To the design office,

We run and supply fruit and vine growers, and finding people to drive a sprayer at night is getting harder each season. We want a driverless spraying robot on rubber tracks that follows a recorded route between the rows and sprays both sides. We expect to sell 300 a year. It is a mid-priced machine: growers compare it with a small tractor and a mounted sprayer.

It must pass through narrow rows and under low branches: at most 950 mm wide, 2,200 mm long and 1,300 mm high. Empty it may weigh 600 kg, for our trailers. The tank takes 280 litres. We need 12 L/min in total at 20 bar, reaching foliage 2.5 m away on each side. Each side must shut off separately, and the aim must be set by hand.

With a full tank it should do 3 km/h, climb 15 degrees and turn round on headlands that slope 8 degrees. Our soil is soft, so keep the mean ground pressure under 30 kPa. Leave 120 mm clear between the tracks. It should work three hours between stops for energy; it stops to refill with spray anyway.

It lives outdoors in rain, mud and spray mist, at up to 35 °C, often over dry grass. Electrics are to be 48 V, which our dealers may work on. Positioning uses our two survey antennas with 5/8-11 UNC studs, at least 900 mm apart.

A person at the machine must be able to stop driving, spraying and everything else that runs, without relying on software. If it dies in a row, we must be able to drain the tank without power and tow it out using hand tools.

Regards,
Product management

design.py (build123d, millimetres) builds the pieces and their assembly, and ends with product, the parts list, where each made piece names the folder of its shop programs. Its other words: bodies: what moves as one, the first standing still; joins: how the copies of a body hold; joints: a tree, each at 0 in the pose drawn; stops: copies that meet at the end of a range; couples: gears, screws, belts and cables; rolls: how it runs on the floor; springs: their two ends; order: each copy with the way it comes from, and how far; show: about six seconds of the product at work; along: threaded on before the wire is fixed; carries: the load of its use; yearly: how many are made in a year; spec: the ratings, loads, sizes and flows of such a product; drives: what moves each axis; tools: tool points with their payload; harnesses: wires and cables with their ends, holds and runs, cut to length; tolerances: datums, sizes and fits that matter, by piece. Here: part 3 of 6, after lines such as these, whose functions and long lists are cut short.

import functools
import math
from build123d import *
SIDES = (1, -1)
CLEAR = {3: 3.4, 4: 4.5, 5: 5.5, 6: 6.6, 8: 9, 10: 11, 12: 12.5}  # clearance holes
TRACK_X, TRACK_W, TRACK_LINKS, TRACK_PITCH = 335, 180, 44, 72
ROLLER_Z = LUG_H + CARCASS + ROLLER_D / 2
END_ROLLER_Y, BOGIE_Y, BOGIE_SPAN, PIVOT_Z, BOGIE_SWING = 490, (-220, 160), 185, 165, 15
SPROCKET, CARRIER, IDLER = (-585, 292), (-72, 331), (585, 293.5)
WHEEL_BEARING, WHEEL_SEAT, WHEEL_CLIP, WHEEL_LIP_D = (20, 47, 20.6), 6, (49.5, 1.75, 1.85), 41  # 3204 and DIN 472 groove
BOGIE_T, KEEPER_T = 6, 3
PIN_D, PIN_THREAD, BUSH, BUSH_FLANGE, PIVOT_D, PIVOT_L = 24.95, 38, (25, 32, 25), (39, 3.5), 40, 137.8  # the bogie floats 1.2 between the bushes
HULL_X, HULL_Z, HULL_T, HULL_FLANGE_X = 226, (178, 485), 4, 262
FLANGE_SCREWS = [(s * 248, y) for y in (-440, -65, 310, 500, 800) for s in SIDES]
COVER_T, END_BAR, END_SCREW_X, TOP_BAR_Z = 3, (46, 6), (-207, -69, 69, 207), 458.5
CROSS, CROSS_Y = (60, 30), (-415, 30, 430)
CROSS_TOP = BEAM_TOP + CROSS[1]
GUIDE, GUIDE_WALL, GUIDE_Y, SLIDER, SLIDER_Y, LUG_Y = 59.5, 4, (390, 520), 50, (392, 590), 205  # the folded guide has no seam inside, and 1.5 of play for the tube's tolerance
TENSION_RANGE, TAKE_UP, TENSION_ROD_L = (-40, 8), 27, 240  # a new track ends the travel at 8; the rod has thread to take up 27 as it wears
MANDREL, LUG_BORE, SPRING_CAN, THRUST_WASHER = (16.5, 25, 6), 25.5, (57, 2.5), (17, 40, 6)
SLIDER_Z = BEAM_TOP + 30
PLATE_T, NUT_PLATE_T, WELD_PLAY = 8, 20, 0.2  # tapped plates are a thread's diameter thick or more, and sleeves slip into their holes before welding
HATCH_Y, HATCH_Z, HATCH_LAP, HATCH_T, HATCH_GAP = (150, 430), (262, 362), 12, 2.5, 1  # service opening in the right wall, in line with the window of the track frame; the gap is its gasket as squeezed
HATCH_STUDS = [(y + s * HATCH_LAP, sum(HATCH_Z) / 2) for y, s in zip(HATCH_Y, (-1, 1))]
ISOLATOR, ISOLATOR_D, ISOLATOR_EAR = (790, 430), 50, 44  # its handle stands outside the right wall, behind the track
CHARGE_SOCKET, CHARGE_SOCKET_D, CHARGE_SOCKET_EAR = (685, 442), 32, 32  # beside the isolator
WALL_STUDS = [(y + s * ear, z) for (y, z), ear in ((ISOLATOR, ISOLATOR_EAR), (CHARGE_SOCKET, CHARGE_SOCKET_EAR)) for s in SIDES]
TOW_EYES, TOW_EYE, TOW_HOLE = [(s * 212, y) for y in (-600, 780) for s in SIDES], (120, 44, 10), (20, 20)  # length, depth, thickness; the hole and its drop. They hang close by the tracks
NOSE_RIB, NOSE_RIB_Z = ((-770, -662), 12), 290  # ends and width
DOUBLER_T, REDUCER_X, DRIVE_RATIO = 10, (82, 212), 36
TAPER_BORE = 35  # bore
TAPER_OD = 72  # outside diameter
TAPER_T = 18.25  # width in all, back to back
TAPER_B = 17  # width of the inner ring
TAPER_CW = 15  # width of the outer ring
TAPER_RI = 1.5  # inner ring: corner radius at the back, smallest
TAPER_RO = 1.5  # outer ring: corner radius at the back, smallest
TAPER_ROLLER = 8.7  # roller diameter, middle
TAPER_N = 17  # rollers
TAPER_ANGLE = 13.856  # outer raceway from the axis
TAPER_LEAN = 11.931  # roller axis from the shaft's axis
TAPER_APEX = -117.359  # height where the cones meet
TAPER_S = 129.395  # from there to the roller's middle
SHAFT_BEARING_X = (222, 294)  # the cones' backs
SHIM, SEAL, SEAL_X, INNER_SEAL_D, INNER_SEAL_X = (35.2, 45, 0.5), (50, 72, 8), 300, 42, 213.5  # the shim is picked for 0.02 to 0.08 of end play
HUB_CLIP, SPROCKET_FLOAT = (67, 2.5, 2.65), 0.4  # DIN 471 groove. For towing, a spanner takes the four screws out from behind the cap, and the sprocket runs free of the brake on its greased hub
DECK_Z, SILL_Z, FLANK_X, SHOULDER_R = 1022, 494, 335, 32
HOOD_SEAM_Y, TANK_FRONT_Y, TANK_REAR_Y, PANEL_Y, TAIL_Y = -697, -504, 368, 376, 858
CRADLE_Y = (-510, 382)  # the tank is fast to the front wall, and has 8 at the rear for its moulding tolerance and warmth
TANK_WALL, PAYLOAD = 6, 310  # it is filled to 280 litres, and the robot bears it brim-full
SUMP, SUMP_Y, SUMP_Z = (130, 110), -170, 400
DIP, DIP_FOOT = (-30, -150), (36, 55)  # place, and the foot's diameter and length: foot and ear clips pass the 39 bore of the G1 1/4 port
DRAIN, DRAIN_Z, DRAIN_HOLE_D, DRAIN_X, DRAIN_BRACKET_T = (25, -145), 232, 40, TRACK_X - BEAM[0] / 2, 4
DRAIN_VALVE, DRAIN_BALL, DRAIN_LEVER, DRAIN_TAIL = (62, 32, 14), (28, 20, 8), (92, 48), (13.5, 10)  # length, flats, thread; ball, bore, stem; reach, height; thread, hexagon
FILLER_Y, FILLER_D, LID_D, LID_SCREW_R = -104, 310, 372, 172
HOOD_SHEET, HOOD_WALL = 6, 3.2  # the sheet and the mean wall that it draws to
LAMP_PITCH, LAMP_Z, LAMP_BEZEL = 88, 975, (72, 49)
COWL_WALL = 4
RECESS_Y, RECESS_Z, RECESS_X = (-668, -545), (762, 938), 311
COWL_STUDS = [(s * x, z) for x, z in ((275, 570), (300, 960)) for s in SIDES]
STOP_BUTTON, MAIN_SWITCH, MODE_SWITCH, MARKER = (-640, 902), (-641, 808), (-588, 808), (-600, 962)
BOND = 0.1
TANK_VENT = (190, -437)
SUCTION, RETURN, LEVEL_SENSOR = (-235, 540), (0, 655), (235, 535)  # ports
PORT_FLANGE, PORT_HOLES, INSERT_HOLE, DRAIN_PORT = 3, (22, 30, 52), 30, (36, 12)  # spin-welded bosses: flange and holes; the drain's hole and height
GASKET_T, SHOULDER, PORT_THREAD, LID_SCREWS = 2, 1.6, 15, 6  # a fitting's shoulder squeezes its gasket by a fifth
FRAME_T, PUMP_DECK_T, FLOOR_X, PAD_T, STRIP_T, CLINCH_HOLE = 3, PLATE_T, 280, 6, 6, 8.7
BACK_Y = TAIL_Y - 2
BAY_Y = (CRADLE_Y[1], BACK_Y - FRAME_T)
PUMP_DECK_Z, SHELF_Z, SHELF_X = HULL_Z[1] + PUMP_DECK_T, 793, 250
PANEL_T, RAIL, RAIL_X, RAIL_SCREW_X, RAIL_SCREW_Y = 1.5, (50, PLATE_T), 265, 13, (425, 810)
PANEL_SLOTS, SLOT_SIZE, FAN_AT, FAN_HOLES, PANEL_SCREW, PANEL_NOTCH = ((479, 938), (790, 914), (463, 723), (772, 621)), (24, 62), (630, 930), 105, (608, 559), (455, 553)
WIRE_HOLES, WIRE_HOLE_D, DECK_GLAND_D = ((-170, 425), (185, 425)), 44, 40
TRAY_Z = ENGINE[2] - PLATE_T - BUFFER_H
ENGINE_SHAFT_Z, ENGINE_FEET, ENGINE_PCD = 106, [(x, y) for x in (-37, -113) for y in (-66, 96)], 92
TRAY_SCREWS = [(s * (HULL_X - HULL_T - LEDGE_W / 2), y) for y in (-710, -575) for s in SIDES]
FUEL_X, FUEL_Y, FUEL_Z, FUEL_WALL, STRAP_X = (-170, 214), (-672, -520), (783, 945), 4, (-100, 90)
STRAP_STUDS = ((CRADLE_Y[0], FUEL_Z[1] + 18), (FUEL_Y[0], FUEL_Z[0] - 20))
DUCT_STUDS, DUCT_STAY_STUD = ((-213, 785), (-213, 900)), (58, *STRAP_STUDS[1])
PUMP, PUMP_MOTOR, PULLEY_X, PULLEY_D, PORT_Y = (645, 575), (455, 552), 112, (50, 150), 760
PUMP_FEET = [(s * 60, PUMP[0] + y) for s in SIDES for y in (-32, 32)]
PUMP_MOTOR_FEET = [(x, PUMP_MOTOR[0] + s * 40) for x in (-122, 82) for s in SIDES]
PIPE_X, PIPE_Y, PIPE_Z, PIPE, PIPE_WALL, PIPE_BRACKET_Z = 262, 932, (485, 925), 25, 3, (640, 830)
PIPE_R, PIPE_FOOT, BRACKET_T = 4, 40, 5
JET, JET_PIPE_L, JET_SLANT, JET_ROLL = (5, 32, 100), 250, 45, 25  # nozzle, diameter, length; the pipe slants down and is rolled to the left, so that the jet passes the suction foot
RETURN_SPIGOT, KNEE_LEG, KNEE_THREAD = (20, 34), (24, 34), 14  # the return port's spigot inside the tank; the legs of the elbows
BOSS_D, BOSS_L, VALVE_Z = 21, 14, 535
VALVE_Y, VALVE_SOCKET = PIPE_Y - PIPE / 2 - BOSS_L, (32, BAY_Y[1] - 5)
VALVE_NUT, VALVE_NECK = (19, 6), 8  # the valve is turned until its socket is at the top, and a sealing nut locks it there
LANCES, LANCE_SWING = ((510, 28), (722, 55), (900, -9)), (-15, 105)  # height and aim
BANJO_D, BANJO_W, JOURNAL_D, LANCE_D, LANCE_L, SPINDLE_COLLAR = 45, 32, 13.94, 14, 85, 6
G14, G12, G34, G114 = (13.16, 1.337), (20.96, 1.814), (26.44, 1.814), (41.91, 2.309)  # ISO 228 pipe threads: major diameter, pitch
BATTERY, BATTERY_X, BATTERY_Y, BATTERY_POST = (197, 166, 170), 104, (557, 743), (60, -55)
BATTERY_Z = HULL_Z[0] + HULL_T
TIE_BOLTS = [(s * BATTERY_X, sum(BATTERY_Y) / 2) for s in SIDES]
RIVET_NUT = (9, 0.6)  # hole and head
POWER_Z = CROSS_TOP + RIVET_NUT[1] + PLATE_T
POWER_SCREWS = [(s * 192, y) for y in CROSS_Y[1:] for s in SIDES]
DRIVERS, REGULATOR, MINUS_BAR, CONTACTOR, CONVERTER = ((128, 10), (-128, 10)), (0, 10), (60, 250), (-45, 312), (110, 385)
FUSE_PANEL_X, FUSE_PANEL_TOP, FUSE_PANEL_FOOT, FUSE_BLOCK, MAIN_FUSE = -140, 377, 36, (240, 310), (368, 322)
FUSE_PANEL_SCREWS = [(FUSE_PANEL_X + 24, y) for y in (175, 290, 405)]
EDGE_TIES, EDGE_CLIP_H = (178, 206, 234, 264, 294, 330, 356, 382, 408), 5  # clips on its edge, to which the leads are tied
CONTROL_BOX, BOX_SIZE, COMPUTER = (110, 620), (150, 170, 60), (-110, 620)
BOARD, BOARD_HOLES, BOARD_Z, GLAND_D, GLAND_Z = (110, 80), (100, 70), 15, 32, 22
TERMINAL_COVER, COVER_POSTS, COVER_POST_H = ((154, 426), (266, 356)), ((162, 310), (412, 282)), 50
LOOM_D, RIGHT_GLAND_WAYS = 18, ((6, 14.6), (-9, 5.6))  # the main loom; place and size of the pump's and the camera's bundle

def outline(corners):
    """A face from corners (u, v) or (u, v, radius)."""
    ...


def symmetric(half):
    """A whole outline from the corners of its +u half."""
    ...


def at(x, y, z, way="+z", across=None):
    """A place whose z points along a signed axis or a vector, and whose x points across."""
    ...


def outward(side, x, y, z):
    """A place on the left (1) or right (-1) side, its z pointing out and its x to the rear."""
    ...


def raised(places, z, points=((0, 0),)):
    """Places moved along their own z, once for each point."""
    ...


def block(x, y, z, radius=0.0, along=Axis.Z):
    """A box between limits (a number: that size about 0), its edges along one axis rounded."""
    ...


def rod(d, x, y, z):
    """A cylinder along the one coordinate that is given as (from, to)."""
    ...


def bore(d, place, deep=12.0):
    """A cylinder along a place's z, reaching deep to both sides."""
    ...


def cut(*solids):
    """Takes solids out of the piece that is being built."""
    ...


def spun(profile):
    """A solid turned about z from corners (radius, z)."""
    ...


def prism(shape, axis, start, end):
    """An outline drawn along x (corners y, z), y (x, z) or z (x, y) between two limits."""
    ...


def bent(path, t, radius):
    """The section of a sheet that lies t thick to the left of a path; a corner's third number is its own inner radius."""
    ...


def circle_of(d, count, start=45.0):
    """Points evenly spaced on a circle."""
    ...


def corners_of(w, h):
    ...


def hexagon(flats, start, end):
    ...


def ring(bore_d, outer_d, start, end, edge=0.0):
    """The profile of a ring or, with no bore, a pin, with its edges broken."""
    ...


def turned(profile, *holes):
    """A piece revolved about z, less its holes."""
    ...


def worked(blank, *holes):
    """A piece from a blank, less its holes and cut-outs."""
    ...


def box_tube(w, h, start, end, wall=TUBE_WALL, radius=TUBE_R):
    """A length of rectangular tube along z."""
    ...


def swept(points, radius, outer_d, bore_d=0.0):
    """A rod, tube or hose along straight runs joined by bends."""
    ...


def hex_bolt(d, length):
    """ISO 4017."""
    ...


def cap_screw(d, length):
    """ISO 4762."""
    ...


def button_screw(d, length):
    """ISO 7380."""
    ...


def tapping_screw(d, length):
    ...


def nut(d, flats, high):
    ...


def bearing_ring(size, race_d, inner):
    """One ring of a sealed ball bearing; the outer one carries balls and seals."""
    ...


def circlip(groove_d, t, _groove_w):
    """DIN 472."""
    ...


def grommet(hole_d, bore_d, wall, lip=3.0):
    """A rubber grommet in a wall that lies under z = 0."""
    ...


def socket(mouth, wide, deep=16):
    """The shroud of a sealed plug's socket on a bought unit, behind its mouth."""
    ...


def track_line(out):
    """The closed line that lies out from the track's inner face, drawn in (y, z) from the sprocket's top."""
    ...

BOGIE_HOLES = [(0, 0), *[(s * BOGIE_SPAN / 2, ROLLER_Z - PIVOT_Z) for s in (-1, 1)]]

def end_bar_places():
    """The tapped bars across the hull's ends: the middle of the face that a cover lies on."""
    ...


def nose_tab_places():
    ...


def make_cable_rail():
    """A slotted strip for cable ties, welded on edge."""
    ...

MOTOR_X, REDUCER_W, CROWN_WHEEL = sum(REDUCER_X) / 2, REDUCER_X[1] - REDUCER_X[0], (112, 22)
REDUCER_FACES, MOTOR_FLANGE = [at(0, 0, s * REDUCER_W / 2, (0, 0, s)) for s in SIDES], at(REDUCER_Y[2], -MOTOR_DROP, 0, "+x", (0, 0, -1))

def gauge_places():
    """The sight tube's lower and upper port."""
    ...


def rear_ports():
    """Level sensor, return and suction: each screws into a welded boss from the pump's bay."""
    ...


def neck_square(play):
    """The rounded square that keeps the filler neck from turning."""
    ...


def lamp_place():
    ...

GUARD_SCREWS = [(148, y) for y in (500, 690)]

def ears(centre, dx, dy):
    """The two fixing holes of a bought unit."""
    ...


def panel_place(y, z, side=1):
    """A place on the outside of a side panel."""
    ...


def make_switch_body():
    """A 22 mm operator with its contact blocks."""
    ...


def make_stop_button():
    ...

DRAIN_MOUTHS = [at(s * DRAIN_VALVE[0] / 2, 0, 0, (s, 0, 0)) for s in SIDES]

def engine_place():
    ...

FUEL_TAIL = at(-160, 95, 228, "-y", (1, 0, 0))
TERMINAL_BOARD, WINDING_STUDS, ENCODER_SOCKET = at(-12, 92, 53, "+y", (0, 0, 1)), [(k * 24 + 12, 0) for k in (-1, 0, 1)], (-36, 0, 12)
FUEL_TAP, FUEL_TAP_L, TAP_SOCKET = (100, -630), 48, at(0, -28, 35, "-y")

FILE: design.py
def make_fuel_shelf():
    z = FUEL_Z[0]
    return worked(prism(bent([(CRADLE_Y[0], z - 36), (CRADLE_Y[0], z), (FUEL_Y[0], z), (FUEL_Y[0], z - 32)], FRAME_T, FRAME_T), "x", FUEL_X[0], FUEL_X[1] - 24),
                  bore(50, Pos(*FUEL_TAP, z)), *[bore(6, at(x, *STRAP_STUDS[1], "+y")) for x in (*STRAP_X, DUCT_STAY_STUD[0])])


def make_fuel_strap():
    """It is drawn down on the tank along the slot in its lower end."""
    path = [(FUEL_Y[0], FUEL_Z[0] - 36), (FUEL_Y[0], FUEL_Z[1], 12), (CRADLE_Y[0], FUEL_Z[1]), (CRADLE_Y[0], FUEL_Z[1] + 28)]
    upper, lower = (at(0, *p, "+y") for p in STRAP_STUDS)
    return worked(prism(bent(path, PANEL_T, 2), "x", -13, 13), lower * block(CLEAR[6], 16, 10, 3), bore(CLEAR[6], upper))


def make_fuel_tap():
    """Its solenoid holds it open only while the engine is to run; it is drawn open"""
    with BuildPart() as tap:
        add([rod(G14[0], 0, 0, (-PORT_THREAD, SHOULDER)), hexagon(19, SHOULDER, 9), spun(ring(0, 28, 9, FUEL_TAP_L, 2)), barb(Pos(0, 0, FUEL_TAP_L), 6, 20), socket(TAP_SOCKET, 15, 18)])
        cut(bore(4, Pos(), 80))
    return tap.part


def make_fuel_hose():
    (x, y), tail = FUEL_TAP, (engine_place() * FUEL_TAIL).position
    return swept([(x, y, FUEL_Z[0] - PORT_FLANGE - FUEL_TAP_L - 1), (x, y, tail.Z), (x, tail.Y + 1, tail.Z)], 40, 10, 6)


def make_filler_neck():
    """Its barb snaps 0.6 under the deck at the four flats of the hole."""
    deep, under = FUEL_Z[1] - DECK_Z - 14, -COWL_WALL - 0.3
    with BuildPart() as neck:
        add(spun([(0, deep), (24, deep), (25, deep + 3), (25, -14), (28.6, under - 1), (28.6, under), (25, under), (25, 0), (47, 0), (47, 5), (40, 10), (32, 10), (32, 34), (0, 34)]))
        add(prism(neck_square(0.2), "z", under, 0))
        cut(rod(44, 0, 0, (deep, 34)))
    return neck.part


def make_fuel_cap():
    with BuildPart() as cap:
        add(spun([(32, 10), (38, 10), (37, 50, 5), (0, 51), (0, 34), (32, 34)]))
        add([rod(8, *p, (14, 44)) for p in circle_of(74, 8)])  # grips
    return cap.part


# Pump set, built where it stands

def barb(place, d, length=26):
    """A hose tail along a place's z, 3 % over the hose's bore d, with two barbs ahead of the clip's seat."""
    r = round(1.03 * d, 1) / 2
    teeth = [corner for z in (length - 10, length - 5) for corner in ((r, z), (r + 0.4, z), (r, z + 4))]
    return place * spun([(0, 0), (r, 0), *teeth, (r - 0.3, length), (0, length)])


def hose_clip(d, wide):
    """A band with its screw or ear, 3 from the tail's root."""
    return worked(spun(ring(d, d + 1.4, 3, 3 + wide)) + block((d / 2 + 0.3, d / 2 + 0.6 * wide), wide, (3, 3 + wide)))


def make_suction_clip():
    return hose_clip(27, 9)


def make_dip_clip():
    return hose_clip(27, 6)


def make_pressure_clip():
    return hose_clip(21, 12)


def make_gauge_clip():
    return hose_clip(13, 6)


def make_fuel_clip():
    return hose_clip(10, 6)


PUMP_TAIL, DIP_TAIL, FILTER_TAILS = at(-75, PORT_Y, SUCTION[1], "-x"), at(*DIP, SUMP_Z + TANK_WALL + DIP_FOOT[0] / 2, "+y"), (at(0, 0, -PORT_THREAD - 4, "-z"), Pos(0, 0, 170))
PORT_FACE_Y = TANK_REAR_Y + PORT_FLANGE


def make_pump():
    y, z = PUMP
    with BuildPart() as pump:
        add([block(96, (y - 50, y + 62), (z - 60, z + 52), 22, Axis.X), block(144, (y - 44, y + 44), (PUMP_DECK_Z, PUMP_DECK_Z + 10), 8), block(80, (y - 40, y + 40), (PUMP_DECK_Z, z)),
             rod(70, (-58, 80), y, z), rod(26, 25, y - 10, (z + 50, z + 62))])  # crankcase, foot, bearing covers, oil filler
        add([block(150, (PORT_Y - 24, PORT_Y + 24), (SUCTION[1] - 22, z + 40), 6), *[rod(34, x, (y + 55, PORT_Y + 34), z) for x in (-36, 0, 36)], barb(PUMP_TAIL, 19)])  # head, plungers
        cut(rod(PULLEY_BORES[1] + 0.04, (-50, 80), y, z), rod(60, (-40, 40), y, z), rod(15, (-101, 8), PORT_Y, SUCTION[1]), rod(12, 0, PORT_Y, (SUCTION[1], z + 40)), rod(G12[0], 0, PORT_Y, (z + 24, z + 40)),
            *[bore(CLEAR[8], Pos(*p, PUMP_DECK_Z)) for p in PUMP_FEET])
    return pump.part


PULLEY_BORES, SLIDE_FIT = (19, 20), 0.06


def keyed_shaft(d, core_d, core, start):
    """A bought unit's shaft along z with its key, ending under a pulley."""
    with BuildPart() as shaft:
        add([rod(d - SLIDE_FIT, 0, 0, (start, PULLEY_X + 10)), rod(core_d, 0, 0, core), block((0, d / 2 + 2.5), 6 - SLIDE_FIT, (PULLEY_X - 22, PULLEY_X + 10))])
    return shaft.part


def make_pump_crank():
    return keyed_shaft(PULLEY_BORES[1], 56, (-39.9, 39.9), -48)


def make_pump_motor_rotor():
    return keyed_shaft(PULLEY_BORES[0], 56, (-84.9, 44.9), -100)


PUMP_SOCKETS = {"power": (26, at(-80, PUMP_MOTOR[0] - 20, PUMP_MOTOR[1] + 96)), "bus": (16, at(-80, PUMP_MOTOR[0] + 18, PUMP_MOTOR[1] + 96))}  # diameter, mouth


def make_pump_motor_stator():
    y, z = PUMP_MOTOR
    with BuildPart() as motor:
        add([rod(108, (-108, 68), y, z), block((-134, 94), (y - 64, y + 58), (PUMP_DECK_Z, PUMP_DECK_Z + 10), 8), block((-100, 60), (y - 30, y + 30), (PUMP_DECK_Z, z)),
             block((-100, 50), (y - 38, y + 38), (z + 30, z + 84), 6)])  # case, foot, driver
        add([mouth * rod(d, 0, 0, (-14, 0)) for d, mouth in PUMP_SOCKETS.values()])
        cut(rod(PULLEY_BORES[0] + 0.04, (-102, 68), y, z), rod(57, (-85, 45), y, z), *[Pos(*p, PUMP_DECK_Z) * block(CLEAR[8], (-18, 12), 30, 4) for p in PUMP_MOTOR_FEET])  # slots: 14 to fit the belt, 8 to tension it
    return motor.part


PULLEY_HUB_D, PULLEY_HUB_L, PULLEY_W = 40, 14, 18
GROOVES = (4.85, 1.5, 11), (4.95, 1.15, 11)  # SPZ grooves of ISO 4183, 34 degrees on the motor's pulley and 38 on the pump's: half widths and depth


def pulley(k):
    r, half, (top, root, deep), shaft = PULLEY_D[k] / 2 + 2, PULLEY_W / 2, GROOVES[k], PULLEY_BORES[k] / 2
    end = -half - PULLEY_HUB_L
    return turned([(shaft, end), (PULLEY_HUB_D / 2, end), (PULLEY_HUB_D / 2, -half), (r, -half), (r, -top), (r - deep, -root), (r - deep, root), (r, top), (r, half), (shaft, half)],
                  block((0, shaft + 2.8), 6, (end, half)), rod(6, (0, -PULLEY_HUB_D), 0, end + PULLEY_HUB_L / 2))


def make_motor_pulley():
    return pulley(0)


def make_pump_pulley():
    return pulley(1)


def make_set_screw():
    return turned(ring(0, 6, -10, 0), hexagon(3, -3, 0))


def make_v_belt():
    """Round the motor's pulley at the origin and the pump's on +x."""
    span, (a, b) = math.dist(PUMP, PUMP_MOTOR), (d / 2 for d in PULLEY_D)
    s = (b - a) / span
    c = math.sqrt(1 - s * s)
    top, root, deep = GROOVES[0]
    with BuildPart() as belt:
        with BuildLine() as path:
            ThreePointArc((-a * s, a * c), (-a, 0), (-a * s, -a * c))
            Line((-a * s, -a * c), (span - b * s, -b * c))
            ThreePointArc((span - b * s, -b * c), (span + b, 0), (span - b * s, b * c))
            Line((span - b * s, b * c), (-a * s, a * c))
        with BuildSketch(Plane(origin=(-a * s, a * c, 0), x_dir=(0, 0, 1), z_dir=(-c, -s, 0))):
            add(outline(symmetric([(top - (top - root) * 8 / deep, -6), (top, 2)])))
        sweep(path=path.wire())
    return belt.part


def make_belt_guard():
    x, top = PULLEY_X + 22, PUMP[1] + 92
    return worked(prism(bent([(x + 24, PUMP_DECK_Z), (x, PUMP_DECK_Z), (x, top), (x - 44, top)][::-1], PANEL_T, 2), "y", BAY_Y[0] + 6, 730), *[bore(CLEAR[6], Pos(*p, PUMP_DECK_Z)) for p in GUARD_SCREWS])


def make_suction_filter():
    """Cock and strainer in one body, screwed into the tank along z."""
    with BuildPart() as unit:
        add([rod(G114[0], 0, 0, (-PORT_THREAD - 4, SHOULDER)), rod(54, 0, 0, (SHOULDER, 8)), hexagon(46, 8, 30), rod(40, 0, 0, (30, 70)), spun(ring(0, 68, 70, 170, 6)), *[barb(p, 19) for p in FILTER_TAILS]])
        add([rod(12, 0, (0, -30), 50), block(14, (-34, -30), (24, 64))])  # the cock's handle
        cut(rod(15, 0, 0, (-50, 196)), rod(58, 0, 0, (80, 160)))
    return unit.part


def make_dip_foot():
    """It lies in the sump any way up, and draws through its ports and its end."""
    d, long = DIP_FOOT
    with BuildPart() as foot:
        add([spun(ring(0, d, -long, 0, 3)), barb(Pos(), 19)])
        cut(bore(15, Pos(), long), rod(12, (-d, d), 0, 14 - long), rod(12, 0, (-d, d), 28 - long))
    return foot.part


def make_dip_hose():
    (x, z), (foot_x, foot_y, low) = SUCTION, DIP_TAIL.position
    return swept([(x, PORT_FACE_Y - PORT_THREAD - 5, z), (x, 230, z), (foot_x, 60, 500), (foot_x, -85, low), (foot_x, foot_y + 1, low)], 100, 27, 19)


def make_regulator():
    """Screwed into the pump's head at z = 0, with its gauge, damper and three hose tails. It is set to 20 bar and spills the rest to the agitator."""
    z = RETURN[1] - PUMP[1] - 40
    with BuildPart() as unit:
        add([rod(G12[0], 0, 0, (-12, 0)), hexagon(30, 0, z - 16), block(110, 36, (z - 18, z + 18), 5), rod(28, 0, 0, (z, z + 60)), spun(ring(0, 40, z + 60, z + 84, 3))])
        add([rod(12, 40, 0, (z, z + 45)), rod(50, 47, (-12, 12), z + 62), Pos(-42, 0) * spun([(0, z), (8, z), (8, z + 24), (20, z + 32), (20, z + 86, 18), (0, z + 86)])])
        add([barb(at(s * 55, 0, z, (s, 0, 0)), 13) for s in SIDES] + [barb(at(0, -18, z, "-y"), 13)])
        cut(rod(10, 0, 0, (-12, z)), rod(9, (-81, 81), 0, z), rod(9, 0, (-44, 0), z))
    return unit.part


def make_return_tail():
    with BuildPart() as tail:
        add([rod(G12[0], 0, 0, (-PORT_THREAD, SHOULDER)), hexagon(27, SHOULDER, 18), barb(Pos(0, 0, 18), 13)])
        cut(bore(9, Pos(), 44))
    return tail.part


JET_KNEE, JET_AXIS = Pos(0, 0, -KNEE_LEG[0]) * Rot(JET_SLANT - 180, 0, 0), Rot(-JET_SLANT, 0, 0)


def make_agitator_elbow():
    """A hand through the filler tightens its wing nut on the port's spigot, whose end is z = 0."""
    near, far = KNEE_LEG
    with BuildPart() as elbow:
        with Locations(JET_KNEE):
            Sphere(15)
        add([rod(28, 0, 0, (-near, 0)), JET_KNEE * rod(29, 0, 0, (0, far)), rod(36, 0, 0, (-6, 12)), block(66, 5, (-6, 8), 2)])
        cut(rod(G34[0], 0, 0, (0, 12)), rod(13, 0, 0, (-near - 3, 0)), JET_KNEE * rod(14, 0, 0, (-3, far)), bore(G12[0], JET_KNEE * Pos(0, 0, far), KNEE_THREAD + 1))
    return elbow.part


def make_agitator_pipe():
    return turned(ring(14, G12[0], 0, JET_PIPE_L, 1))

def make_agitator_jet():
    """Its inlet lies along -z. The nozzle draws the liquid round it in through two windows, and blows forward along the floor."""
    nozzle, d, long = JET
    far = KNEE_LEG[1]
    with BuildPart() as jet:
        Sphere(d / 2)
        add([rod(29, 0, 0, (-far, 0)), JET_AXIS * spun([(0, 0), (14, 0), (14, 20), (d / 2, 24), (d / 2, long), (0, long)])])
        cut(rod(14, 0, 0, (-far, 3)), bore(G12[0], Pos(0, 0, -far), KNEE_THREAD + 1), JET_AXIS * block(d, 16, (34, 48)),
            JET_AXIS * spun([(0, -3), (6.5, -3), (6.5, 18), (nozzle / 2, 28), (nozzle / 2, 32), (12, 32), (12, 50), (7, 58), (7, 66), (13, long), (0, long)]))
    return jet.part


def make_suction_hose():
    x, z = SUCTION
    return swept([(x, PORT_FACE_Y + 171, z), (x, PORT_Y, z), (-76, PORT_Y, z)], 90, 27, 19)


def make_return_hose():
    return worked(rod(21, RETURN[0], (PORT_FACE_Y + 19, PORT_Y - 19), RETURN[1]), rod(13, RETURN[0], (TANK_REAR_Y, PORT_Y), RETURN[1]))


HOSE_KNEE_X, HOSE_KNEE_Y, HOSE_R = 170, 725, 80  # a pressure hose slants down and forward, and swings back onto its valve's tail


def pressure_hose(side):
    x = side * PIPE_X
    return swept([(side * 56, PORT_Y, RETURN[1]), (side * HOSE_KNEE_X, PORT_Y, RETURN[1]), (x, HOSE_KNEE_Y, VALVE_Z), (x, BAY_Y[1] - 2, VALVE_Z)], HOSE_R, 21, 13)


def make_left_pressure_hose():
    return pressure_hose(1)


def make_right_pressure_hose():
    return pressure_hose(-1)


# Spray pipes and lances

def make_section_valve():
    """Screwed into the pipe's boss at z = 0; its tail reaches forward through the back wall."""
    deep = VALVE_Y - BACK_Y - 2
    with BuildPart() as valve:
        add(spun([(4, -10), (7, -10), (7, VALVE_NECK), (30, VALVE_NECK), (46, VALVE_NECK + 4, 6), (46, deep, 4), (6.5, deep), (6.5, deep + 8), (4, deep + 8)]))
        add(barb(Pos(0, 0, deep + 8), 13) - bore(8, Pos(), 100))
        add(rod(10, 0, VALVE_SOCKET[0], (deep, VALVE_Y - VALVE_SOCKET[1])))
    return valve.part


def make_valve_lock_nut():
    return nut(14, *VALVE_NUT)


def make_spray_pipe():
    return worked(box_tube(PIPE, PIPE, *PIPE_Z, PIPE_WALL, PIPE_R), rod(9, 0, (0, -PIPE), VALVE_Z), *[rod(9, 0, (0, PIPE), z) for z, _ in LANCES])


def make_pipe_cap():
    return worked(block(PIPE - 1, PIPE - 1, (0, FRAME_T), PIPE_R - 0.5))


def make_pipe_boss():
    return turned(ring(14, BOSS_D, 0, BOSS_L))


def make_pipe_bracket():
    """Beside the pipe at the origin, with its foot on the back wall's pad."""
    y, x = BACK_Y + STRIP_T - PIPE_Y, -PIPE / 2
    return worked(prism(bent([(-PIPE_FOOT - 14, y), (x, y), (x, 6)], BRACKET_T, BRACKET_T), "z", -22, 22), *[bore(CLEAR[6], at(-PIPE_FOOT, y, v, "+y")) for v in (-12, 12)])


O_RING_Z, O_RING_GROOVE = (SPINDLE_COLLAR + 4.5, SPINDLE_COLLAR + BANJO_W - 4.5), (11.6, 2)
JOURNAL_END, BANJO_MID = SPINDLE_COLLAR + BANJO_W - 1, SPINDLE_COLLAR + BANJO_W / 2


def make_swivel_spindle():
    with BuildPart() as spindle:
        add([rod(14, 0, 0, (-11, 0)), hexagon(22, 0, SPINDLE_COLLAR), rod(8, 0, 0, (JOURNAL_END, JOURNAL_END + 14)),
             spun([(0, SPINDLE_COLLAR), (JOURNAL_D / 2, SPINDLE_COLLAR), (JOURNAL_D / 2, JOURNAL_END - 0.6), (JOURNAL_D / 2 - 0.6, JOURNAL_END), (0, JOURNAL_END)])])
        cut(*[spun(ring(O_RING_GROOVE[0], 20, z - 1, z + 1)) for z in O_RING_Z], spun(ring(11.6, 20, -2.5, 0)), spun(ring(6.2, 12, JOURNAL_END, JOURNAL_END + 2)))  # seal grooves, thread reliefs
        cut(spun([(0, -11), (3, -11), (3, BANJO_MID + 3), (0, BANJO_MID + 4.1)]), rod(4, (-9, 9), 0, BANJO_MID))
    return spindle.part


def make_o_ring():
    with BuildPart() as seal:
        Torus(6.4, 0.75)
    return seal.part


BANJO_GALLERY, LEAD_IN = (17, 13), (0.5, 1.5)  # every edge that an O-ring passes has a ramp of 18 degrees, as ISO 3601-2 asks
BANJO_BORE = [(7 + LEAD_IN[0], BANJO_W / 2), (7, BANJO_W / 2 - LEAD_IN[1]), (7, BANJO_GALLERY[1] / 2 + LEAD_IN[1]), (7 + LEAD_IN[0], BANJO_GALLERY[1] / 2), (BANJO_GALLERY[0] / 2, BANJO_GALLERY[1] / 2)]


def make_banjo():
    return turned([*ring(0, BANJO_D, -BANJO_W / 2, BANJO_W / 2, 0.6)[:4], *BANJO_BORE, *[(r, -z) for r, z in BANJO_BORE[::-1]]], rod(LANCE_ROOT[0], (0, BANJO_D), 0, 0))


LANCE_ROOT, LANCE_TIP, RELIEF = (12, 14), (10, 19), (1.4, 2)  # threads of pitch 1, diameter and length; the groove at each shoulder


def make_spray_lance():
    with BuildPart() as lance:
        add([rod(LANCE_ROOT[0], 0, 0, (-LANCE_ROOT[1], 0)), rod(LANCE_D, 0, 0, (0, LANCE_L)), rod(LANCE_TIP[0], 0, 0, (LANCE_L, LANCE_L + LANCE_TIP[1]))])
        cut(rod(5, 0, 0, (-LANCE_L, 2 * LANCE_L)), *[spun(ring(d - RELIEF[0], LANCE_D, z, z + RELIEF[1])) for d, z in ((LANCE_ROOT[0], -RELIEF[1]), (LANCE_TIP[0], LANCE_L))])
    return lance.part


def make_nozzle_nut():
    return nut(LANCE_TIP[0], 16, 5)


def make_nozzle():
    """Its slit is turned into the plane of the lance's swing, so that the fan stands upright, and the nut locks it there."""
    with BuildPart() as nozzle:
        add([hexagon(17, 0, 12), spun([(0, 12), (8, 12), (8, 22), (5, 27), (0, 27)])])
        cut(rod(10, 0, 0, (0, 14)), rod(5, 0, 0, (14, 22)), rod(1, 0, 0, (22, 27)), block(20, 1.5, (25.5, 27)))
    return nozzle.part


def make_lance_stop():
    """A plate round the pipe's boss, with a lug at each end of the lance's swing."""
    r, base, swing = 34, 22, math.radians(-LANCE_SWING[0])
    edge = -(LANCE_D / 2 + r * math.sin(swing)) / math.cos(swing) - 0.1
    back = edge - 18
    lug = prism(bent([(base, 0), (r, 0), (r, BOSS_L + BANJO_MID + 5)], BRACKET_T, BRACKET_T), "y", back, edge)
    with BuildPart() as stop:
        add([prism([(back, back, 10), (base, back), (base, base, 18), (back, base)], "z", 0, BRACKET_T), lug, lug.mirror(Plane(origin=(0, 0, 0), z_dir=(1, -1, 0)))])
        cut(bore(BOSS_D + 0.3, Pos()))
    return stop.part


def make_clamp_knob():
    return turned([(4, 0), (13, 0), (13, 6), (21, 10, 3), (21, 28, 8), (0, 30), (0, 18), (4, 18)], *[rod(10, *p, (5, 30)) for p in circle_of(48, 6)])


# Battery and electrics

def battery_seats(thickness, play, bolt_d):
    seats = [Pos(s * BATTERY_X, y) * block(BATTERY[0] + 2 * play, BATTERY[1] + 2 * play, 20, 6) for s in SIDES for y in BATTERY_Y]
    return worked(block(428, (BATTERY_Y[0] - 93, BATTERY_Y[1] + 93), (0, thickness), 8), *seats, *[bore(bolt_d, Pos(*p)) for p in TIE_BOLTS])


def make_battery_frame():
    return battery_seats(PLATE_T, 1, 8)


def make_battery_liner():
    """It takes up the play that the frame leaves for the cases' tolerance."""
    return battery_seats(PAD_T, 0, 10)


def studs(points, z):
    """M6 terminal studs on their pads."""
    return [Pos(*p, z) * spun([(0, 0), (8, 0), (8, 4), (3, 4), (3, 14), (0, 14)]) for p in points]


def make_battery():
    with BuildPart() as battery:
        add([block(*BATTERY[:2], (0, BATTERY[2]), 6), *studs([(s * BATTERY_POST[0], BATTERY_POST[1]) for s in SIDES], BATTERY[2])])
    return battery.part


def make_battery_clamp():
    return worked(block(260, 60, (0, BOGIE_T), 8), *[bore(CLEAR[8], Pos(x, 0)) for x, _ in TIE_BOLTS])


UNIT_SCREWS = [p for centre, dx, dy in (*[(c, 0, 68) for c in (*DRIVERS, REGULATOR)], (MINUS_BAR, 68, 0), (CONTACTOR, 40, 0), (CONVERTER, 55, 0)) for p in ears(centre, dx, dy)]
FUSE_SCREWS = ears(FUSE_BLOCK, 0, 43) + ears(MAIN_FUSE, 0, 31)


def make_power_panel():
    return worked(block(410, (-75, 460), (-PLATE_T, 0), 10), *[bore(8, Pos(*p)) for p in POWER_SCREWS], *[bore(5, Pos(*p)) for p in (*UNIT_SCREWS, *FUSE_PANEL_SCREWS)])


def on_fuse_panel(y, z):
    """A place on the fuse panel: z points to the hatch, and y up."""
    return at(FUSE_PANEL_X, y, z, "-x", (0, -1, 0))


def make_fuse_panel():
    path = [(FUSE_PANEL_X, FUSE_PANEL_TOP), (FUSE_PANEL_X, POWER_Z), (FUSE_PANEL_X + FUSE_PANEL_FOOT, POWER_Z)]
    return worked(prism(bent(path, HULL_T, HULL_T), "y", *HATCH_Y), *[bore(CLEAR[5], Pos(*p, POWER_Z)) for p in FUSE_PANEL_SCREWS], *[bore(5, on_fuse_panel(*p)) for p in (*FUSE_SCREWS, *COVER_POSTS)])


def make_edge_clip():
    return worked(block(HULL_T + 6, 12, (-10, EDGE_CLIP_H), 1.5, Axis.Y), block(HULL_T - 0.04, 20, (-10, 0)), block(5.5, 20, (1.5, EDGE_CLIP_H - 1.5)))


def electrical_unit(size, ear, *features):
    """A bought unit's case on z = 0, with two fixing ears 4 thick."""
    with BuildPart() as unit:
        add([block(*size[:2], (0, size[2]), 5), block(2 * ear[0] + 16 if ear[0] else 30, 2 * ear[1] + 16 if ear[1] else 24, (0, 4), 4)])
        add(list(features))
        cut(*[bore(CLEAR[5], Pos(*p)) for p in ears((0, 0), *ear)])
    return unit.part


STUD_PITCH, DRIVER_H, BLOCK_H, CONTACTOR_H, FUSE_H = 24, 50, 24, 64, 30
PHASE_STUDS, SUPPLY_STUDS, DRIVER_SOCKETS = [(k * STUD_PITCH, -48) for k in (-1, 0, 1)], ears((0, 48), STUD_PITCH / 2, 0), ((-20, -72, 20), (30, 72, 20), (-30, 72, 20))
*BLOCK_STUDS, BLOCK_INPUT = [(26 * k, 24) for k in range(2, -3, -1)]  # right driver, regulator, left driver, pump; the feed
BAR_FRONT, BAR_REAR = [(30 * k, -14) for k in (1, 0, -1)], [(30 * k - 45, 14) for k in range(4)]  # drivers and regulator; pump, charging socket, converter, battery
CONTACTOR_STUDS, FUSE_STUDS, FUSE_TAPS = ears((0, 0), 0, 16), ears((0, 8), -36, 0), (11, -11)
HALL_SOCKET, ENGINE_SOCKET, BAY_SOCKET = at(-30, -72, 20, "-y"), at(26, -76, 26, "-y"), at(-35, 0, DRIVER_H + 16, "+z", (0, 1, 0))
COIL_SOCKET, CONVERTER_SOCKET = at(0, -46, 16, "-y"), at(33, 0, 48)
ISOLATOR_POLES, ISOLATOR_L, SENSOR_STUD, SENSOR_H = ears((0, 0), 0, 14), 40, (0, 52), 10
COMPUTER_SOCKETS = {"camera": (-50, -75, 16), "front": (-15, -75, 9), "rear": (50, -75, 9), "supply": (30, 75, 16), "radio": (-40, 75, 9)}


def power_stage(*sockets):
    """Phase studs in front, supply studs and two bus sockets behind, and between them the heat sink with its fan."""
    return electrical_unit((96, 120, DRIVER_H), (0, 68), *studs(PHASE_STUDS + SUPPLY_STUDS, DRIVER_H), *[rod(16, x, (0, y), z) for x, y, z in DRIVER_SOCKETS[1:]], *sockets,
                           *[block((x, x + 3), 50, (DRIVER_H, DRIVER_H + 8)) for x in range(-22, 42, 10)], block((-13, 37), 50, (DRIVER_H + 8, DRIVER_H + 23), 4))


def make_motor_driver():
    x, y, z = DRIVER_SOCKETS[0]
    return power_stage(rod(16, x, (0, y), z))


def make_fuse_block():
    """Each fuse is bolted between a stud of the plus bar below and its outlet's stud above."""
    return electrical_unit((140, 70, BLOCK_H), (0, 43), *studs([BLOCK_INPUT, *[(u, s * v) for u, v in BLOCK_STUDS for s in SIDES]], BLOCK_H),
                           *[Pos(u, 0, BLOCK_H) * block(14, 28, (0, 9), 2) for u, _ in BLOCK_STUDS])


def make_minus_bar():
    return electrical_unit((120, 50, BLOCK_H), (68, 0), *studs(BAR_FRONT + BAR_REAR, BLOCK_H))


def make_contactor():
    return electrical_unit((60, 60, CONTACTOR_H), (40, 0), *studs(CONTACTOR_STUDS, CONTACTOR_H), socket(COIL_SOCKET, 15))


def make_main_fuse():
    return electrical_unit((104, 46, FUSE_H), (0, 31), *studs(FUSE_STUDS, FUSE_H), Pos(0, FUSE_STUDS[0][1], FUSE_H) * block(44, 22, (0, 10), 3), *[Pos(u, -14, FUSE_H) * block(19, 5, (0, 9)) for u in FUSE_TAPS])


def make_charging_socket():
    """Drawn with its cap shut."""
    with BuildPart() as inlet:
        add([rod(CHARGE_SOCKET_D, 0, 0, (-18, 0)), block(2 * CHARGE_SOCKET_EAR + 22, 48, (0, 3), 12), spun(ring(0, 42, 2, 18, 1)), block(14, (-27, -18), (11, 17), 2)])
        cut(*[bore(7.5, Pos(*p)) for p in ears((0, 0), CHARGE_SOCKET_EAR, 0)])
    return inlet.part


def make_isolator_body():
    with BuildPart() as switch:
        add([rod(ISOLATOR_D, 0, 0, (-ISOLATOR_L, 12)), block(2 * ISOLATOR_EAR + 22, 64, (0, 3), 12), *[Rot(180, 0, 0) * stud for stud in studs(ISOLATOR_POLES, ISOLATOR_L)]])
        cut(rod(18.2, 0, 0, (3, 12)), *[bore(7.5, Pos(*p)) for p in ears((0, 0), ISOLATOR_EAR, 0)])
    return switch.part


def make_isolator_handle():
    return worked(rod(18, 0, 0, (3.1, 16)) + block(56, 14, (16, 34), 5))


def make_battery_sensor():
    """Its tab lies on a battery's post at z = 0."""
    with BuildPart() as sensor:
        add([block(18, (-9, 20), (0, 2), 4), block(30, (14, 64), (-4, SENSOR_H), 4), *studs([SENSOR_STUD], SENSOR_H)])
        cut(bore(6.4, Pos()))
    return sensor.part


def make_pole_nut():
    return nut(6, 10, 5.2)


def make_pole_cap():
    return turned([(0, 0), (8.5, 0), (8, 11, 3), (0, 11)], hexagon(9.8, 0, 5.2), rod(6.4, 0, 0, (0, 9)))


def make_hull_fan():
    """Fan, filter mat and a hood that is open below; its socket reaches in through the tail plate."""
    with BuildPart() as fan:
        add(block(130, 130, (0, 52), 8))
        cut(rod(114, 0, 0, (0, 28)), block(122, (-61, 70), (28, 49)), *[rod(3.8, *p, (0, 20)) for p in corners_of(FAN_HOLES, FAN_HOLES)])
        add([rod(44, 0, 0, (0, 24)), block(118, 5, (0, 3)), block(5, 118, (0, 3)), block(16, (-55, -41), (-8, 3), 3)])
        add([Rot(0, 0, 360 * k / 7) * Pos(37, 0, 14) * Rot(30, 0, 0) * block(36, 24, 1.5) for k in range(7)])
    return fan.part


def make_terminal_cover():
    return worked(block(*TERMINAL_COVER, (-COVER_T, 0), 16), *[bore(6.5, Pos(*p)) for p in COVER_POSTS])


def make_cover_post():
    return worked(hexagon(8, 0, COVER_POST_H) + rod(5, 0, 0, (-PLATE_T, 0)), bore(5, Pos(0, 0, COVER_POST_H)))


def make_terminal_screw():
    return button_screw(5, 12)


def deck_gland(*ways):
    """It is closed round the laid cables; its seal is drawn with one hole for each bundle"""
    with BuildPart() as gland:
        add([rod(DECK_GLAND_D, 0, 0, (-16, 0)), hexagon(44, 0, 6), spun([(0, 6), (21.5, 6), (21.5, 22, 5), (0, 22)])])
        cut(rod(32, 0, 0, (-16, 10)), *[rod(d, x, 0, (10, 22)) for x, d in ways])
    return gland.part


def make_right_deck_gland():
    return deck_gland(*RIGHT_GLAND_WAYS)


def make_left_deck_gland():
    return deck_gland((0, LOOM_D))


def make_deck_gland_nut():
    return nut(DECK_GLAND_D, 46, 6)


def make_converter():
    return electrical_unit((90, 46, 32), (55, 0), *[block((x, x + 3), 40, (32, 38)) for x in range(-36, 20, 10)], socket(CONVERTER_SOCKET, 20))


def make_navigation_computer():
    return electrical_unit((150, 130, 48), (85, 0), *[block((x, x + 3), 120, (48, 60)) for x in range(-66, 66, 10)], *[rod(d, x, (0, y), 24) for x, y, d in COMPUTER_SOCKETS.values()])


def make_control_box():
    w, l, h = BOX_SIZE
    posts, pillars = corners_of(*BOARD_HOLES), corners_of(w - 14, l - 14)
    with BuildPart() as box:
        add([block(w, l, (0, h), 6), block(w + 36, 24, (0, 4), 4)])
        cut(block(w - 6, l - 6, (3, h), 3))
        add([rod(8, *p, (3, BOARD_Z)) for p in posts] + [rod(12, *p, (3, h)) for p in pillars])
        cut(*[rod(3, *p, (3, BOARD_Z)) for p in posts], *[rod(4, *p, (h - 14, h)) for p in pillars], *[bore(CLEAR[5], Pos(*p)) for p in ears((0, 0), 85, 0)],
            rod(GLAND_D + 0.3, 0, (-l, l), GLAND_Z))
    return box.part


def make_control_box_lid():
    w, l, _ = BOX_SIZE
    return worked(block(w, l, (0, 3), 6), *[bore(CLEAR[4], Pos(*p)) for p in corners_of(w - 14, l - 14)])


def cable_gland(grip_d):
    with BuildPart() as gland:
        add([rod(GLAND_D, 0, 0, (-11, 0)), hexagon(36, 0, 6), spun([(0, 6), (17.5, 6), (17.5, 28, 6), (0, 28)])])
        cut(rod(25, 0, 0, (-11, 14)), rod(grip_d, 0, 0, (14, 28)))
    return gland.part


def make_controller_board():
    return worked(block(*BOARD, (0, 1.6)), *[bore(3.2, Pos(*p)) for p in corners_of(*BOARD_HOLES)],
                  *[bore(3, Pos(s * x, y)) for s in SIDES for x, y in ((14.36, -35.32), (5.36, 35.32))])  # pegs of the Micro-Fit 3.0 sockets


# Fasteners, bearings and seals

def make_tension_screw():
    return turned(ring(0, 16, -TENSION_ROD_L, 0, 0.6))


def make_thrust_washer():
    return turned(ring(*THRUST_WASHER[:2], -THRUST_WASHER[2], 0))


def make_tension_jam_nut():
    return nut(16, 24, 8)


def make_press_stud():
    return turned([(0, 0), (3, 0), (3, 15.4), (2.4, 16), (0, 16)])


def make_flange_nut():
    return worked(hexagon(10, 0, 6) + spun([(0, 0), (7.1, 0), (7.1, 1.1), (4.9, 2), (4.9, 8), (0, 8)]), bore(6, Pos()))


def make_wheel_bearing_inner():
    return bearing_ring(WHEEL_BEARING, 28.6, True)


def make_wheel_bearing_outer():
    return bearing_ring(WHEEL_BEARING, 28.6, False)


def make_wheel_circlip():
    return circlip(*WHEEL_CLIP)


def make_pivot_bush():
    return turned([(BUSH[0] / 2, BUSH_FLANGE[1]), (BUSH_FLANGE[0] / 2, BUSH_FLANGE[1]), (BUSH_FLANGE[0] / 2, 0), (BUSH[1] / 2 + 0.03, 0), (BUSH[1] / 2 + 0.03, BUSH_FLANGE[1] - BUSH[2]), (BUSH[0] / 2, BUSH_FLANGE[1] - BUSH[2])])


def make_axle_bolt():
    return hex_bolt(12, 40)


def make_pivot_bolt():
    return hex_bolt(12, 40)


def make_housing_screw():
    return cap_screw(10, 40)


def make_taper_outer_ring():
    slope = math.tan(math.radians(TAPER_ANGLE))
    with BuildPart() as ring:
        Cylinder(TAPER_OD / 2, TAPER_CW, align=(Align.CENTER, Align.CENTER, Align.MIN))
        fillet(ring.edges().filter_by(GeomType.CIRCLE).sort_by(Axis.Z)[0], TAPER_RO)
        Cone(0.04 - TAPER_APEX * slope, 0.04 + (TAPER_CW - TAPER_APEX) * slope, TAPER_CW, align=(Align.CENTER, Align.CENTER, Align.MIN), mode=Mode.SUBTRACT)
    return ring.part


def make_taper_inner_ring():
    half = math.radians(TAPER_ANGLE - TAPER_LEAN)  # the roller's own taper
    slope = math.tan(math.radians(TAPER_LEAN) - half)
    long = 0.68 * TAPER_B
    low, high = TAPER_T - 0.87 * TAPER_B, TAPER_T - 0.19 * TAPER_B  # the raceway lies between two ribs
    r_low, r_high = (low - TAPER_APEX) * slope + 0.05, (high - TAPER_APEX) * slope + 0.05
    cage = (TAPER_BORE + TAPER_OD) / 4 + 0.2 * TAPER_ROLLER
    flare = 0.41 * TAPER_B * math.tan(math.radians(TAPER_LEAN))
    with BuildPart() as ring:
        with Locations((0, 0, (low + high) / 2)):
            Cone(cage - flare, cage + flare, 0.82 * TAPER_B)
            Cone(cage - flare - 0.12 * TAPER_ROLLER, cage + flare - 0.12 * TAPER_ROLLER, 0.82 * TAPER_B, mode=Mode.SUBTRACT)
        with Locations(*[Rot(0, 0, 360 * k / TAPER_N) * Pos(0, 0, TAPER_APEX) * Rot(0, TAPER_LEAN, 0) * Pos(0, 0, TAPER_S) for k in range(TAPER_N)]):
            Cone((TAPER_S - long / 2) * math.tan(half), (TAPER_S + long / 2) * math.tan(half), long)
        with BuildSketch(Plane.XZ):
            Polygon((TAPER_BORE / 2, TAPER_T - TAPER_B), (r_low + 0.12 * TAPER_ROLLER, TAPER_T - TAPER_B), (r_low + 0.12 * TAPER_ROLLER, low), (r_low, low), (r_high, high),
                    (r_high + 0.35 * TAPER_ROLLER, high), (r_high + 0.35 * TAPER_ROLLER, TAPER_T), (TAPER_BORE / 2, TAPER_T), align=None)
        revolve(axis=Axis.Z)
        fillet(ring.edges().filter_by(GeomType.CIRCLE).group_by(Axis.Z)[-1].sort_by(SortBy.RADIUS)[0], TAPER_RI)
    return ring.part


def make_bearing_shim():
    return turned(ring(*SHIM[:2], 0, SHIM[2]))


def make_sprocket_circlip():
    """DIN 471."""
    groove_d, t, _ = HUB_CLIP
    with BuildPart() as clip:
        with BuildSketch():
            with Locations((0, 1.2)):
                Circle(groove_d / 2 + 5.4)
            Circle(groove_d / 2, mode=Mode.SUBTRACT)
            Rectangle(4, groove_d, align=(Align.CENTER, Align.MAX), mode=Mode.SUBTRACT)
        extrude(amount=t)
    return clip.part


def lip_seal(shaft_d):
    r, rim = shaft_d / 2, SEAL[1] / 2
    return turned([(r, 0), (r + 3, 0), (r + 3, 5), (rim - 3, 5), (rim - 3, 0), (rim + 0.1, 0), (rim + 0.1, SEAL[2]), (r, SEAL[2])])


def make_shaft_seal():
    return lip_seal(SEAL[0])


def make_inner_shaft_seal():
    return lip_seal(INNER_SEAL_D)


def make_sprocket_screw():
    return hex_bolt(10, 30)


def make_shaft_bolt():
    return hex_bolt(12, 40)


def make_motor_screw():
    return cap_screw(8, 20)


def make_loom_rail():
    return make_cable_rail()


def make_frame_screw():
    return button_screw(8, 16)


def make_deck_screw():
    return button_screw(8, 20)


def make_tank_screw():
    return button_screw(8, 20)


def make_lid_screw():
    return button_screw(5, 20)


def make_lid_nut():
    return worked(hexagon(8, 0, 4.7) + spun([(0, 4.7), (3.75, 4.7), (3.2, 6.2), (0, 6.2)]), bore(5, Pos()))


def make_small_gasket():
    return turned(ring(13.3, 19, 0, GASKET_T))


def make_medium_gasket():
    return turned(ring(21.1, 27, 0, GASKET_T))


def make_large_gasket():
    return turned(ring(42.1, 52, 0, GASKET_T))


def make_small_back_nut():
    return nut(G14[0], 19, 8)


def make_large_back_nut():
    return nut(G12[0], 30, 9)


def make_clinch_nut():
    return turned([(3, -0.9), (CLINCH_HOLE / 2, -0.9), (CLINCH_HOLE / 2, 0), (5.5, 0), (5.5, 4), (3, 4)])


def make_stud_socket():
    return grommet(14, 7, COWL_WALL, 1.2)


def make_cover_screw():
    return button_screw(6, 12)


def make_hood_washer():
    return turned(ring(6.4, 18, 0, 1.6))


def make_emergency_stop_body():
    return make_switch_body()


def make_emergency_stop_button():
    return make_stop_button()


def make_top_screw():
    return button_screw(6, 12)


def make_handle_screw():
    return cap_screw(5, 10)


def make_fan_screw():
    return tapping_screw(4.8, 16)


def make_mount_nut():
    return worked(hexagon(13, 0, 6.8) + spun([(0, 6.8), (6.1, 6.8), (5.2, 9.2), (0, 9.2)]), bore(8, Pos()))


def make_engine_bolt():
    return hex_bolt(8, 25)


def make_generator_screw():
    return cap_screw(8, 120)


def make_exhaust_screw():
    return cap_screw(6, 16)


def make_neck_grommet():
    return grommet(56, 49, FUEL_WALL)


def make_pump_bolt():
    return hex_bolt(8, 20)


def make_guard_screw():
    return button_screw(6, 12)


def make_pipe_screw():
    return button_screw(6, 12)


def make_battery_bolt():
    return hex_bolt(8, 180)


def make_rivet_nut():
    return turned([(3.6, RIVET_NUT[1]), (4.95, RIVET_NUT[1]), (4.95, 0), (4.52, 0), (4.52, -11.2), (3, -11.2), (3, -4.7), (3.6, -4.7)])


def make_power_panel_screw():
    return button_screw(6, 20)


def make_generator_regulator():
    """The Hall lines have an M12 socket of their own; what carries 48 V or the ignition leaves by two Deutsch DT sockets, good for 250 V, which seal each core."""
    return power_stage(HALL_SOCKET * rod(16, 0, 0, (-16, 0)), socket(ENGINE_SOCKET, 38), socket(BAY_SOCKET, 29))


def make_unit_screw():
    return cap_screw(5, 12)


def make_fuse_panel_screw():
    return cap_screw(5, 12)


def make_shelf_grommet():
    return grommet(WIRE_HOLE_D, 38, FRAME_T)


def make_box_screw():
    return button_screw(4, 12)


def make_front_gland():
    return cable_gland(LOOM_D + 0.8)


def make_rear_gland():
    return cable_gland(13.6)


def make_gland_nut():
    return nut(GLAND_D, 36, 5)


def make_board_screw():
    return cap_screw(3, 8)


# Where the copies stand

HANDS = {1: "left", -1: "right"}
BOGIES = [(f"{HANDS[s]} {which} bogie", s, y) for s in SIDES for which, y in zip(("front", "rear"), BOGIE_Y)]
STATIONS = [  # name, the body that carries it, side, y, z
    *[(f"{HANDS[s]} {which}", "frame", s, *p) for s in SIDES for which, p in (("front roller", (-END_ROLLER_Y, ROLLER_Z)), ("rear roller", (END_ROLLER_Y, ROLLER_Z)), ("carrier roller", CARRIER))],
    *[(f"{name} {which} roller", name, s, y + u, PIVOT_Z + v) for name, s, y in BOGIES for which, (u, v) in zip(("leading", "trailing"), BOGIE_HOLES[1:])],
    *[(f"{HANDS[s]} idler", f"{HANDS[s]} tensioner", s, *IDLER) for s in SIDES]]
AXLES = [outward(s, TRACK_X, y, z) for _, _, s, y, z in STATIONS]
PIVOTS = [at(s * TRACK_X, y, PIVOT_Z, (s, 0, 0), (0, s, 0)) for _, s, y in BOGIES]
AXLE_ENDS, PIVOT_ENDS = ([p * Rot(0, turn, 0) for p in group for turn in (0, 180)] for group in (AXLES, PIVOTS))
LUGS = [at(s * TRACK_X, LUG_Y, SLIDER_Z, "+y") for s in SIDES]
DRIVES = [outward(s, 0, *SPROCKET) for s in SIDES]
SPROCKET_TURN = math.degrees(math.atan2((track_line(0) @ 0).Y - SPROCKET[1], (track_line(0) @ 0).X - SPROCKET[0]))
SHAFTS = [p * Rot(0, 0, s * SPROCKET_TURN) for p, s in zip(DRIVES, SIDES)]
CUPS = [p * at(0, 0, z + s * TAPER_T, (0, 0, -s)) for p in DRIVES for s, z in zip(SIDES, SHAFT_BEARING_X)]
REDUCERS = [at(s * MOTOR_X, *SPROCKET, "+x") for s in SIDES]
MOTORS = [p * MOTOR_FLANGE for p in REDUCERS]
GENERATOR = engine_place() * at(0, 0, ENGINE_SHAFT_Z, "+x")
FANS = [panel_place(*FAN_AT, s) for s in SIDES]
SWITCHES = [at(RECESS_X, *p, "+x") for p in (STOP_BUTTON, MAIN_SWITCH, MODE_SWITCH)]
STOP_PLACES = [SWITCHES[0], at(-FLANK_X, *STOP_BUTTON, "-x")]  # left and right
SWIVELS = [at(s * PIPE_X, PIPE_Y + PIPE / 2 + BOSS_L, z, "+y", (s * math.cos(math.radians(aim)), 0, math.sin(math.radians(aim)))) for s in SIDES for z, aim in LANCES]
LANCE_ROOTS = [p * at(BANJO_D / 2, 0, BANJO_MID, "+x") for p in SWIVELS]
VALVES = [at(s * PIPE_X, VALVE_Y, VALVE_Z, "-y") for s in SIDES]
PUMP_SHAFTS = [at(0, *p, "+x", (0, 0, -1)) for p in (PUMP_MOTOR, PUMP)]
BATTERIES = [Pos(s * BATTERY_X, y, BATTERY_Z) * Rot(0, 0, turn) for y, turn in zip(BATTERY_Y, (0, 180)) for s in SIDES]
POLES = [battery * Pos(s * BATTERY_POST[0], BATTERY_POST[1], BATTERY[2] + 4) for battery in BATTERIES for s in (-1, 1)]
SENSOR_POST = POLES[2]
POLES += [SENSOR_POST * Pos(*SENSOR_STUD, SENSOR_H + 4), *[outward(-1, HULL_X, *ISOLATOR) * at(*p, -ISOLATOR_L - 4, "-z") for p in ISOLATOR_POLES], *raised([GENERATOR * TERMINAL_BOARD], 4, WINDING_STUDS)]
BOX, LID, LAMPS = Pos(*CONTROL_BOX, SHELF_Z), Pos(0, FILLER_Y, DECK_Z), lamp_place() * Pos(0, 0, -HOOD_WALL - BOND)
SPOTS = raised([LAMPS], 0, [(k * LAMP_PITCH, 0) for k in (-1, 0, 1)])
PRESS_STUDS = [  # the sheet's face, its thickness and the cover's: hatch, cowl, the upper and lower ends of the fuel straps, duct, isolator, charging socket
    *[(outward(-1, HULL_X, *p), HULL_T, HATCH_GAP + HATCH_T) for p in HATCH_STUDS], *[(at(x, CRADLE_Y[0], z, "-y"), FRAME_T, COWL_WALL) for x, z in COWL_STUDS],
    *[(at(x, y, z, "-y"), FRAME_T, PANEL_T) for y, z in STRAP_STUDS for x in STRAP_X],
    *[(at(*p, "-y"), FRAME_T, PANEL_T) for p in (*[(x, CRADLE_Y[0], z) for x, z in DUCT_STUDS], DUCT_STAY_STUD)], *[(outward(-1, HULL_X, *p), HULL_T, 3) for p in WALL_STUDS]]
PORTS, VENT = raised(rear_ports(), PORT_FLANGE), Pos(*TANK_VENT, DECK_Z)

SUMP_PORT, FUEL_PORT = at(*DRAIN, SUMP_Z, "-z"), at(*FUEL_TAP, FUEL_Z[0], "-z")
AGITATOR = rear_ports()[1] * Pos(0, 0, -RETURN_SPIGOT[1]) * Rot(0, 0, -JET_ROLL)
DRAIN_COCK = Pos(-DRAIN_X - DRAIN_VALVE[0] / 2, DRAIN[1], DRAIN_Z) * Rot(0, 0, 180)
DRAIN_TAILS = [SUMP_PORT * Pos(0, 0, DRAIN_PORT[1]), DRAIN_COCK * DRAIN_MOUTHS[1] * Pos(0, 0, DRAIN_BRACKET_T), DRAIN_COCK * DRAIN_MOUTHS[0]]
HOSE_ENDS = {  # for each size of clip: the hose, the piece with the tail, and the tail's root
    "Dip clip": [("Dip hose", "Dip foot-1", DIP_TAIL), ("Dip hose", "Suction filter-1", PORTS[2] * FILTER_TAILS[0])],
    "Suction clip": [("Suction hose", "Suction filter-1", PORTS[2] * FILTER_TAILS[1]), ("Suction hose", "Pump-1", PUMP_TAIL),
                     *[("Drain hose", f"Drain tail-{n}", p * Pos(0, 0, DRAIN_TAIL[1])) for n, p in enumerate(DRAIN_TAILS[:2], 1)]],
    "Pressure clip": [("Return hose", "Return tail-1", PORTS[1] * Pos(0, 0, 18)), ("Return hose", "Regulator-1", at(0, PORT_Y - 18, RETURN[1], "-y")),
                      *[(f"{HANDS[s].title()} pressure hose", *tail) for n, s in enumerate(SIDES, 1)
                        for tail in (("Regulator-1", outward(s, 55, PORT_Y, RETURN[1])), (f"Section valve-{n}", at(s * PIPE_X, BAY_Y[1] - 1, VALVE_Z, "-y")))]],
    "Gauge clip": [("Sight tube", f"Gauge elbow-{n}", p * at(0, 8, 12, "+y")) for n, p in enumerate(gauge_places(), 1)],
    "Fuel clip": [("Fuel hose", "Fuel tap-1", FUEL_PORT * Pos(0, 0, PORT_FLANGE + FUEL_TAP_L)), ("Fuel hose", "Engine covers-1", engine_place() * FUEL_TAIL)]}
GLANDS = [at(0, -s * BOX_SIZE[1] / 2, GLAND_Z, (0, -s, 0)) for s in SIDES]


def lengthwise(x, z):
    """The place of a tube that runs along the robot."""
    return at(x, 0, z, "+y")


PLACES = {
    "Hull": [Pos()],
    "Drive doubler": [at(s * REDUCER_X[1], *SPROCKET, (s, 0, 0), (0, s, 0)) for s in SIDES],
    "End bar": end_bar_places(),
    "Nose tab": nose_tab_places(),
    "Nose rib": [Pos(s * (HULL_X + NOSE_RIB[1] / 2), 0, NOSE_RIB_Z) for s in SIDES],
    "Tow eye": [Pos(*p, HULL_Z[0]) for p in TOW_EYES],
    "Vent cover": [Pos()],
    "Flange bar": [Pos(x, 0, HULL_Z[1] - HULL_T) for x, _ in FLANGE_SCREWS[:2]],
    "Tray ledge": [Pos(x, 0, TRAY_Z - PLATE_T) for x, _ in TRAY_SCREWS[:2]],
    "Cross member": [at(0, y, CROSS_TOP - CROSS[1] / 2, "+x") for y in CROSS_Y[:2]],
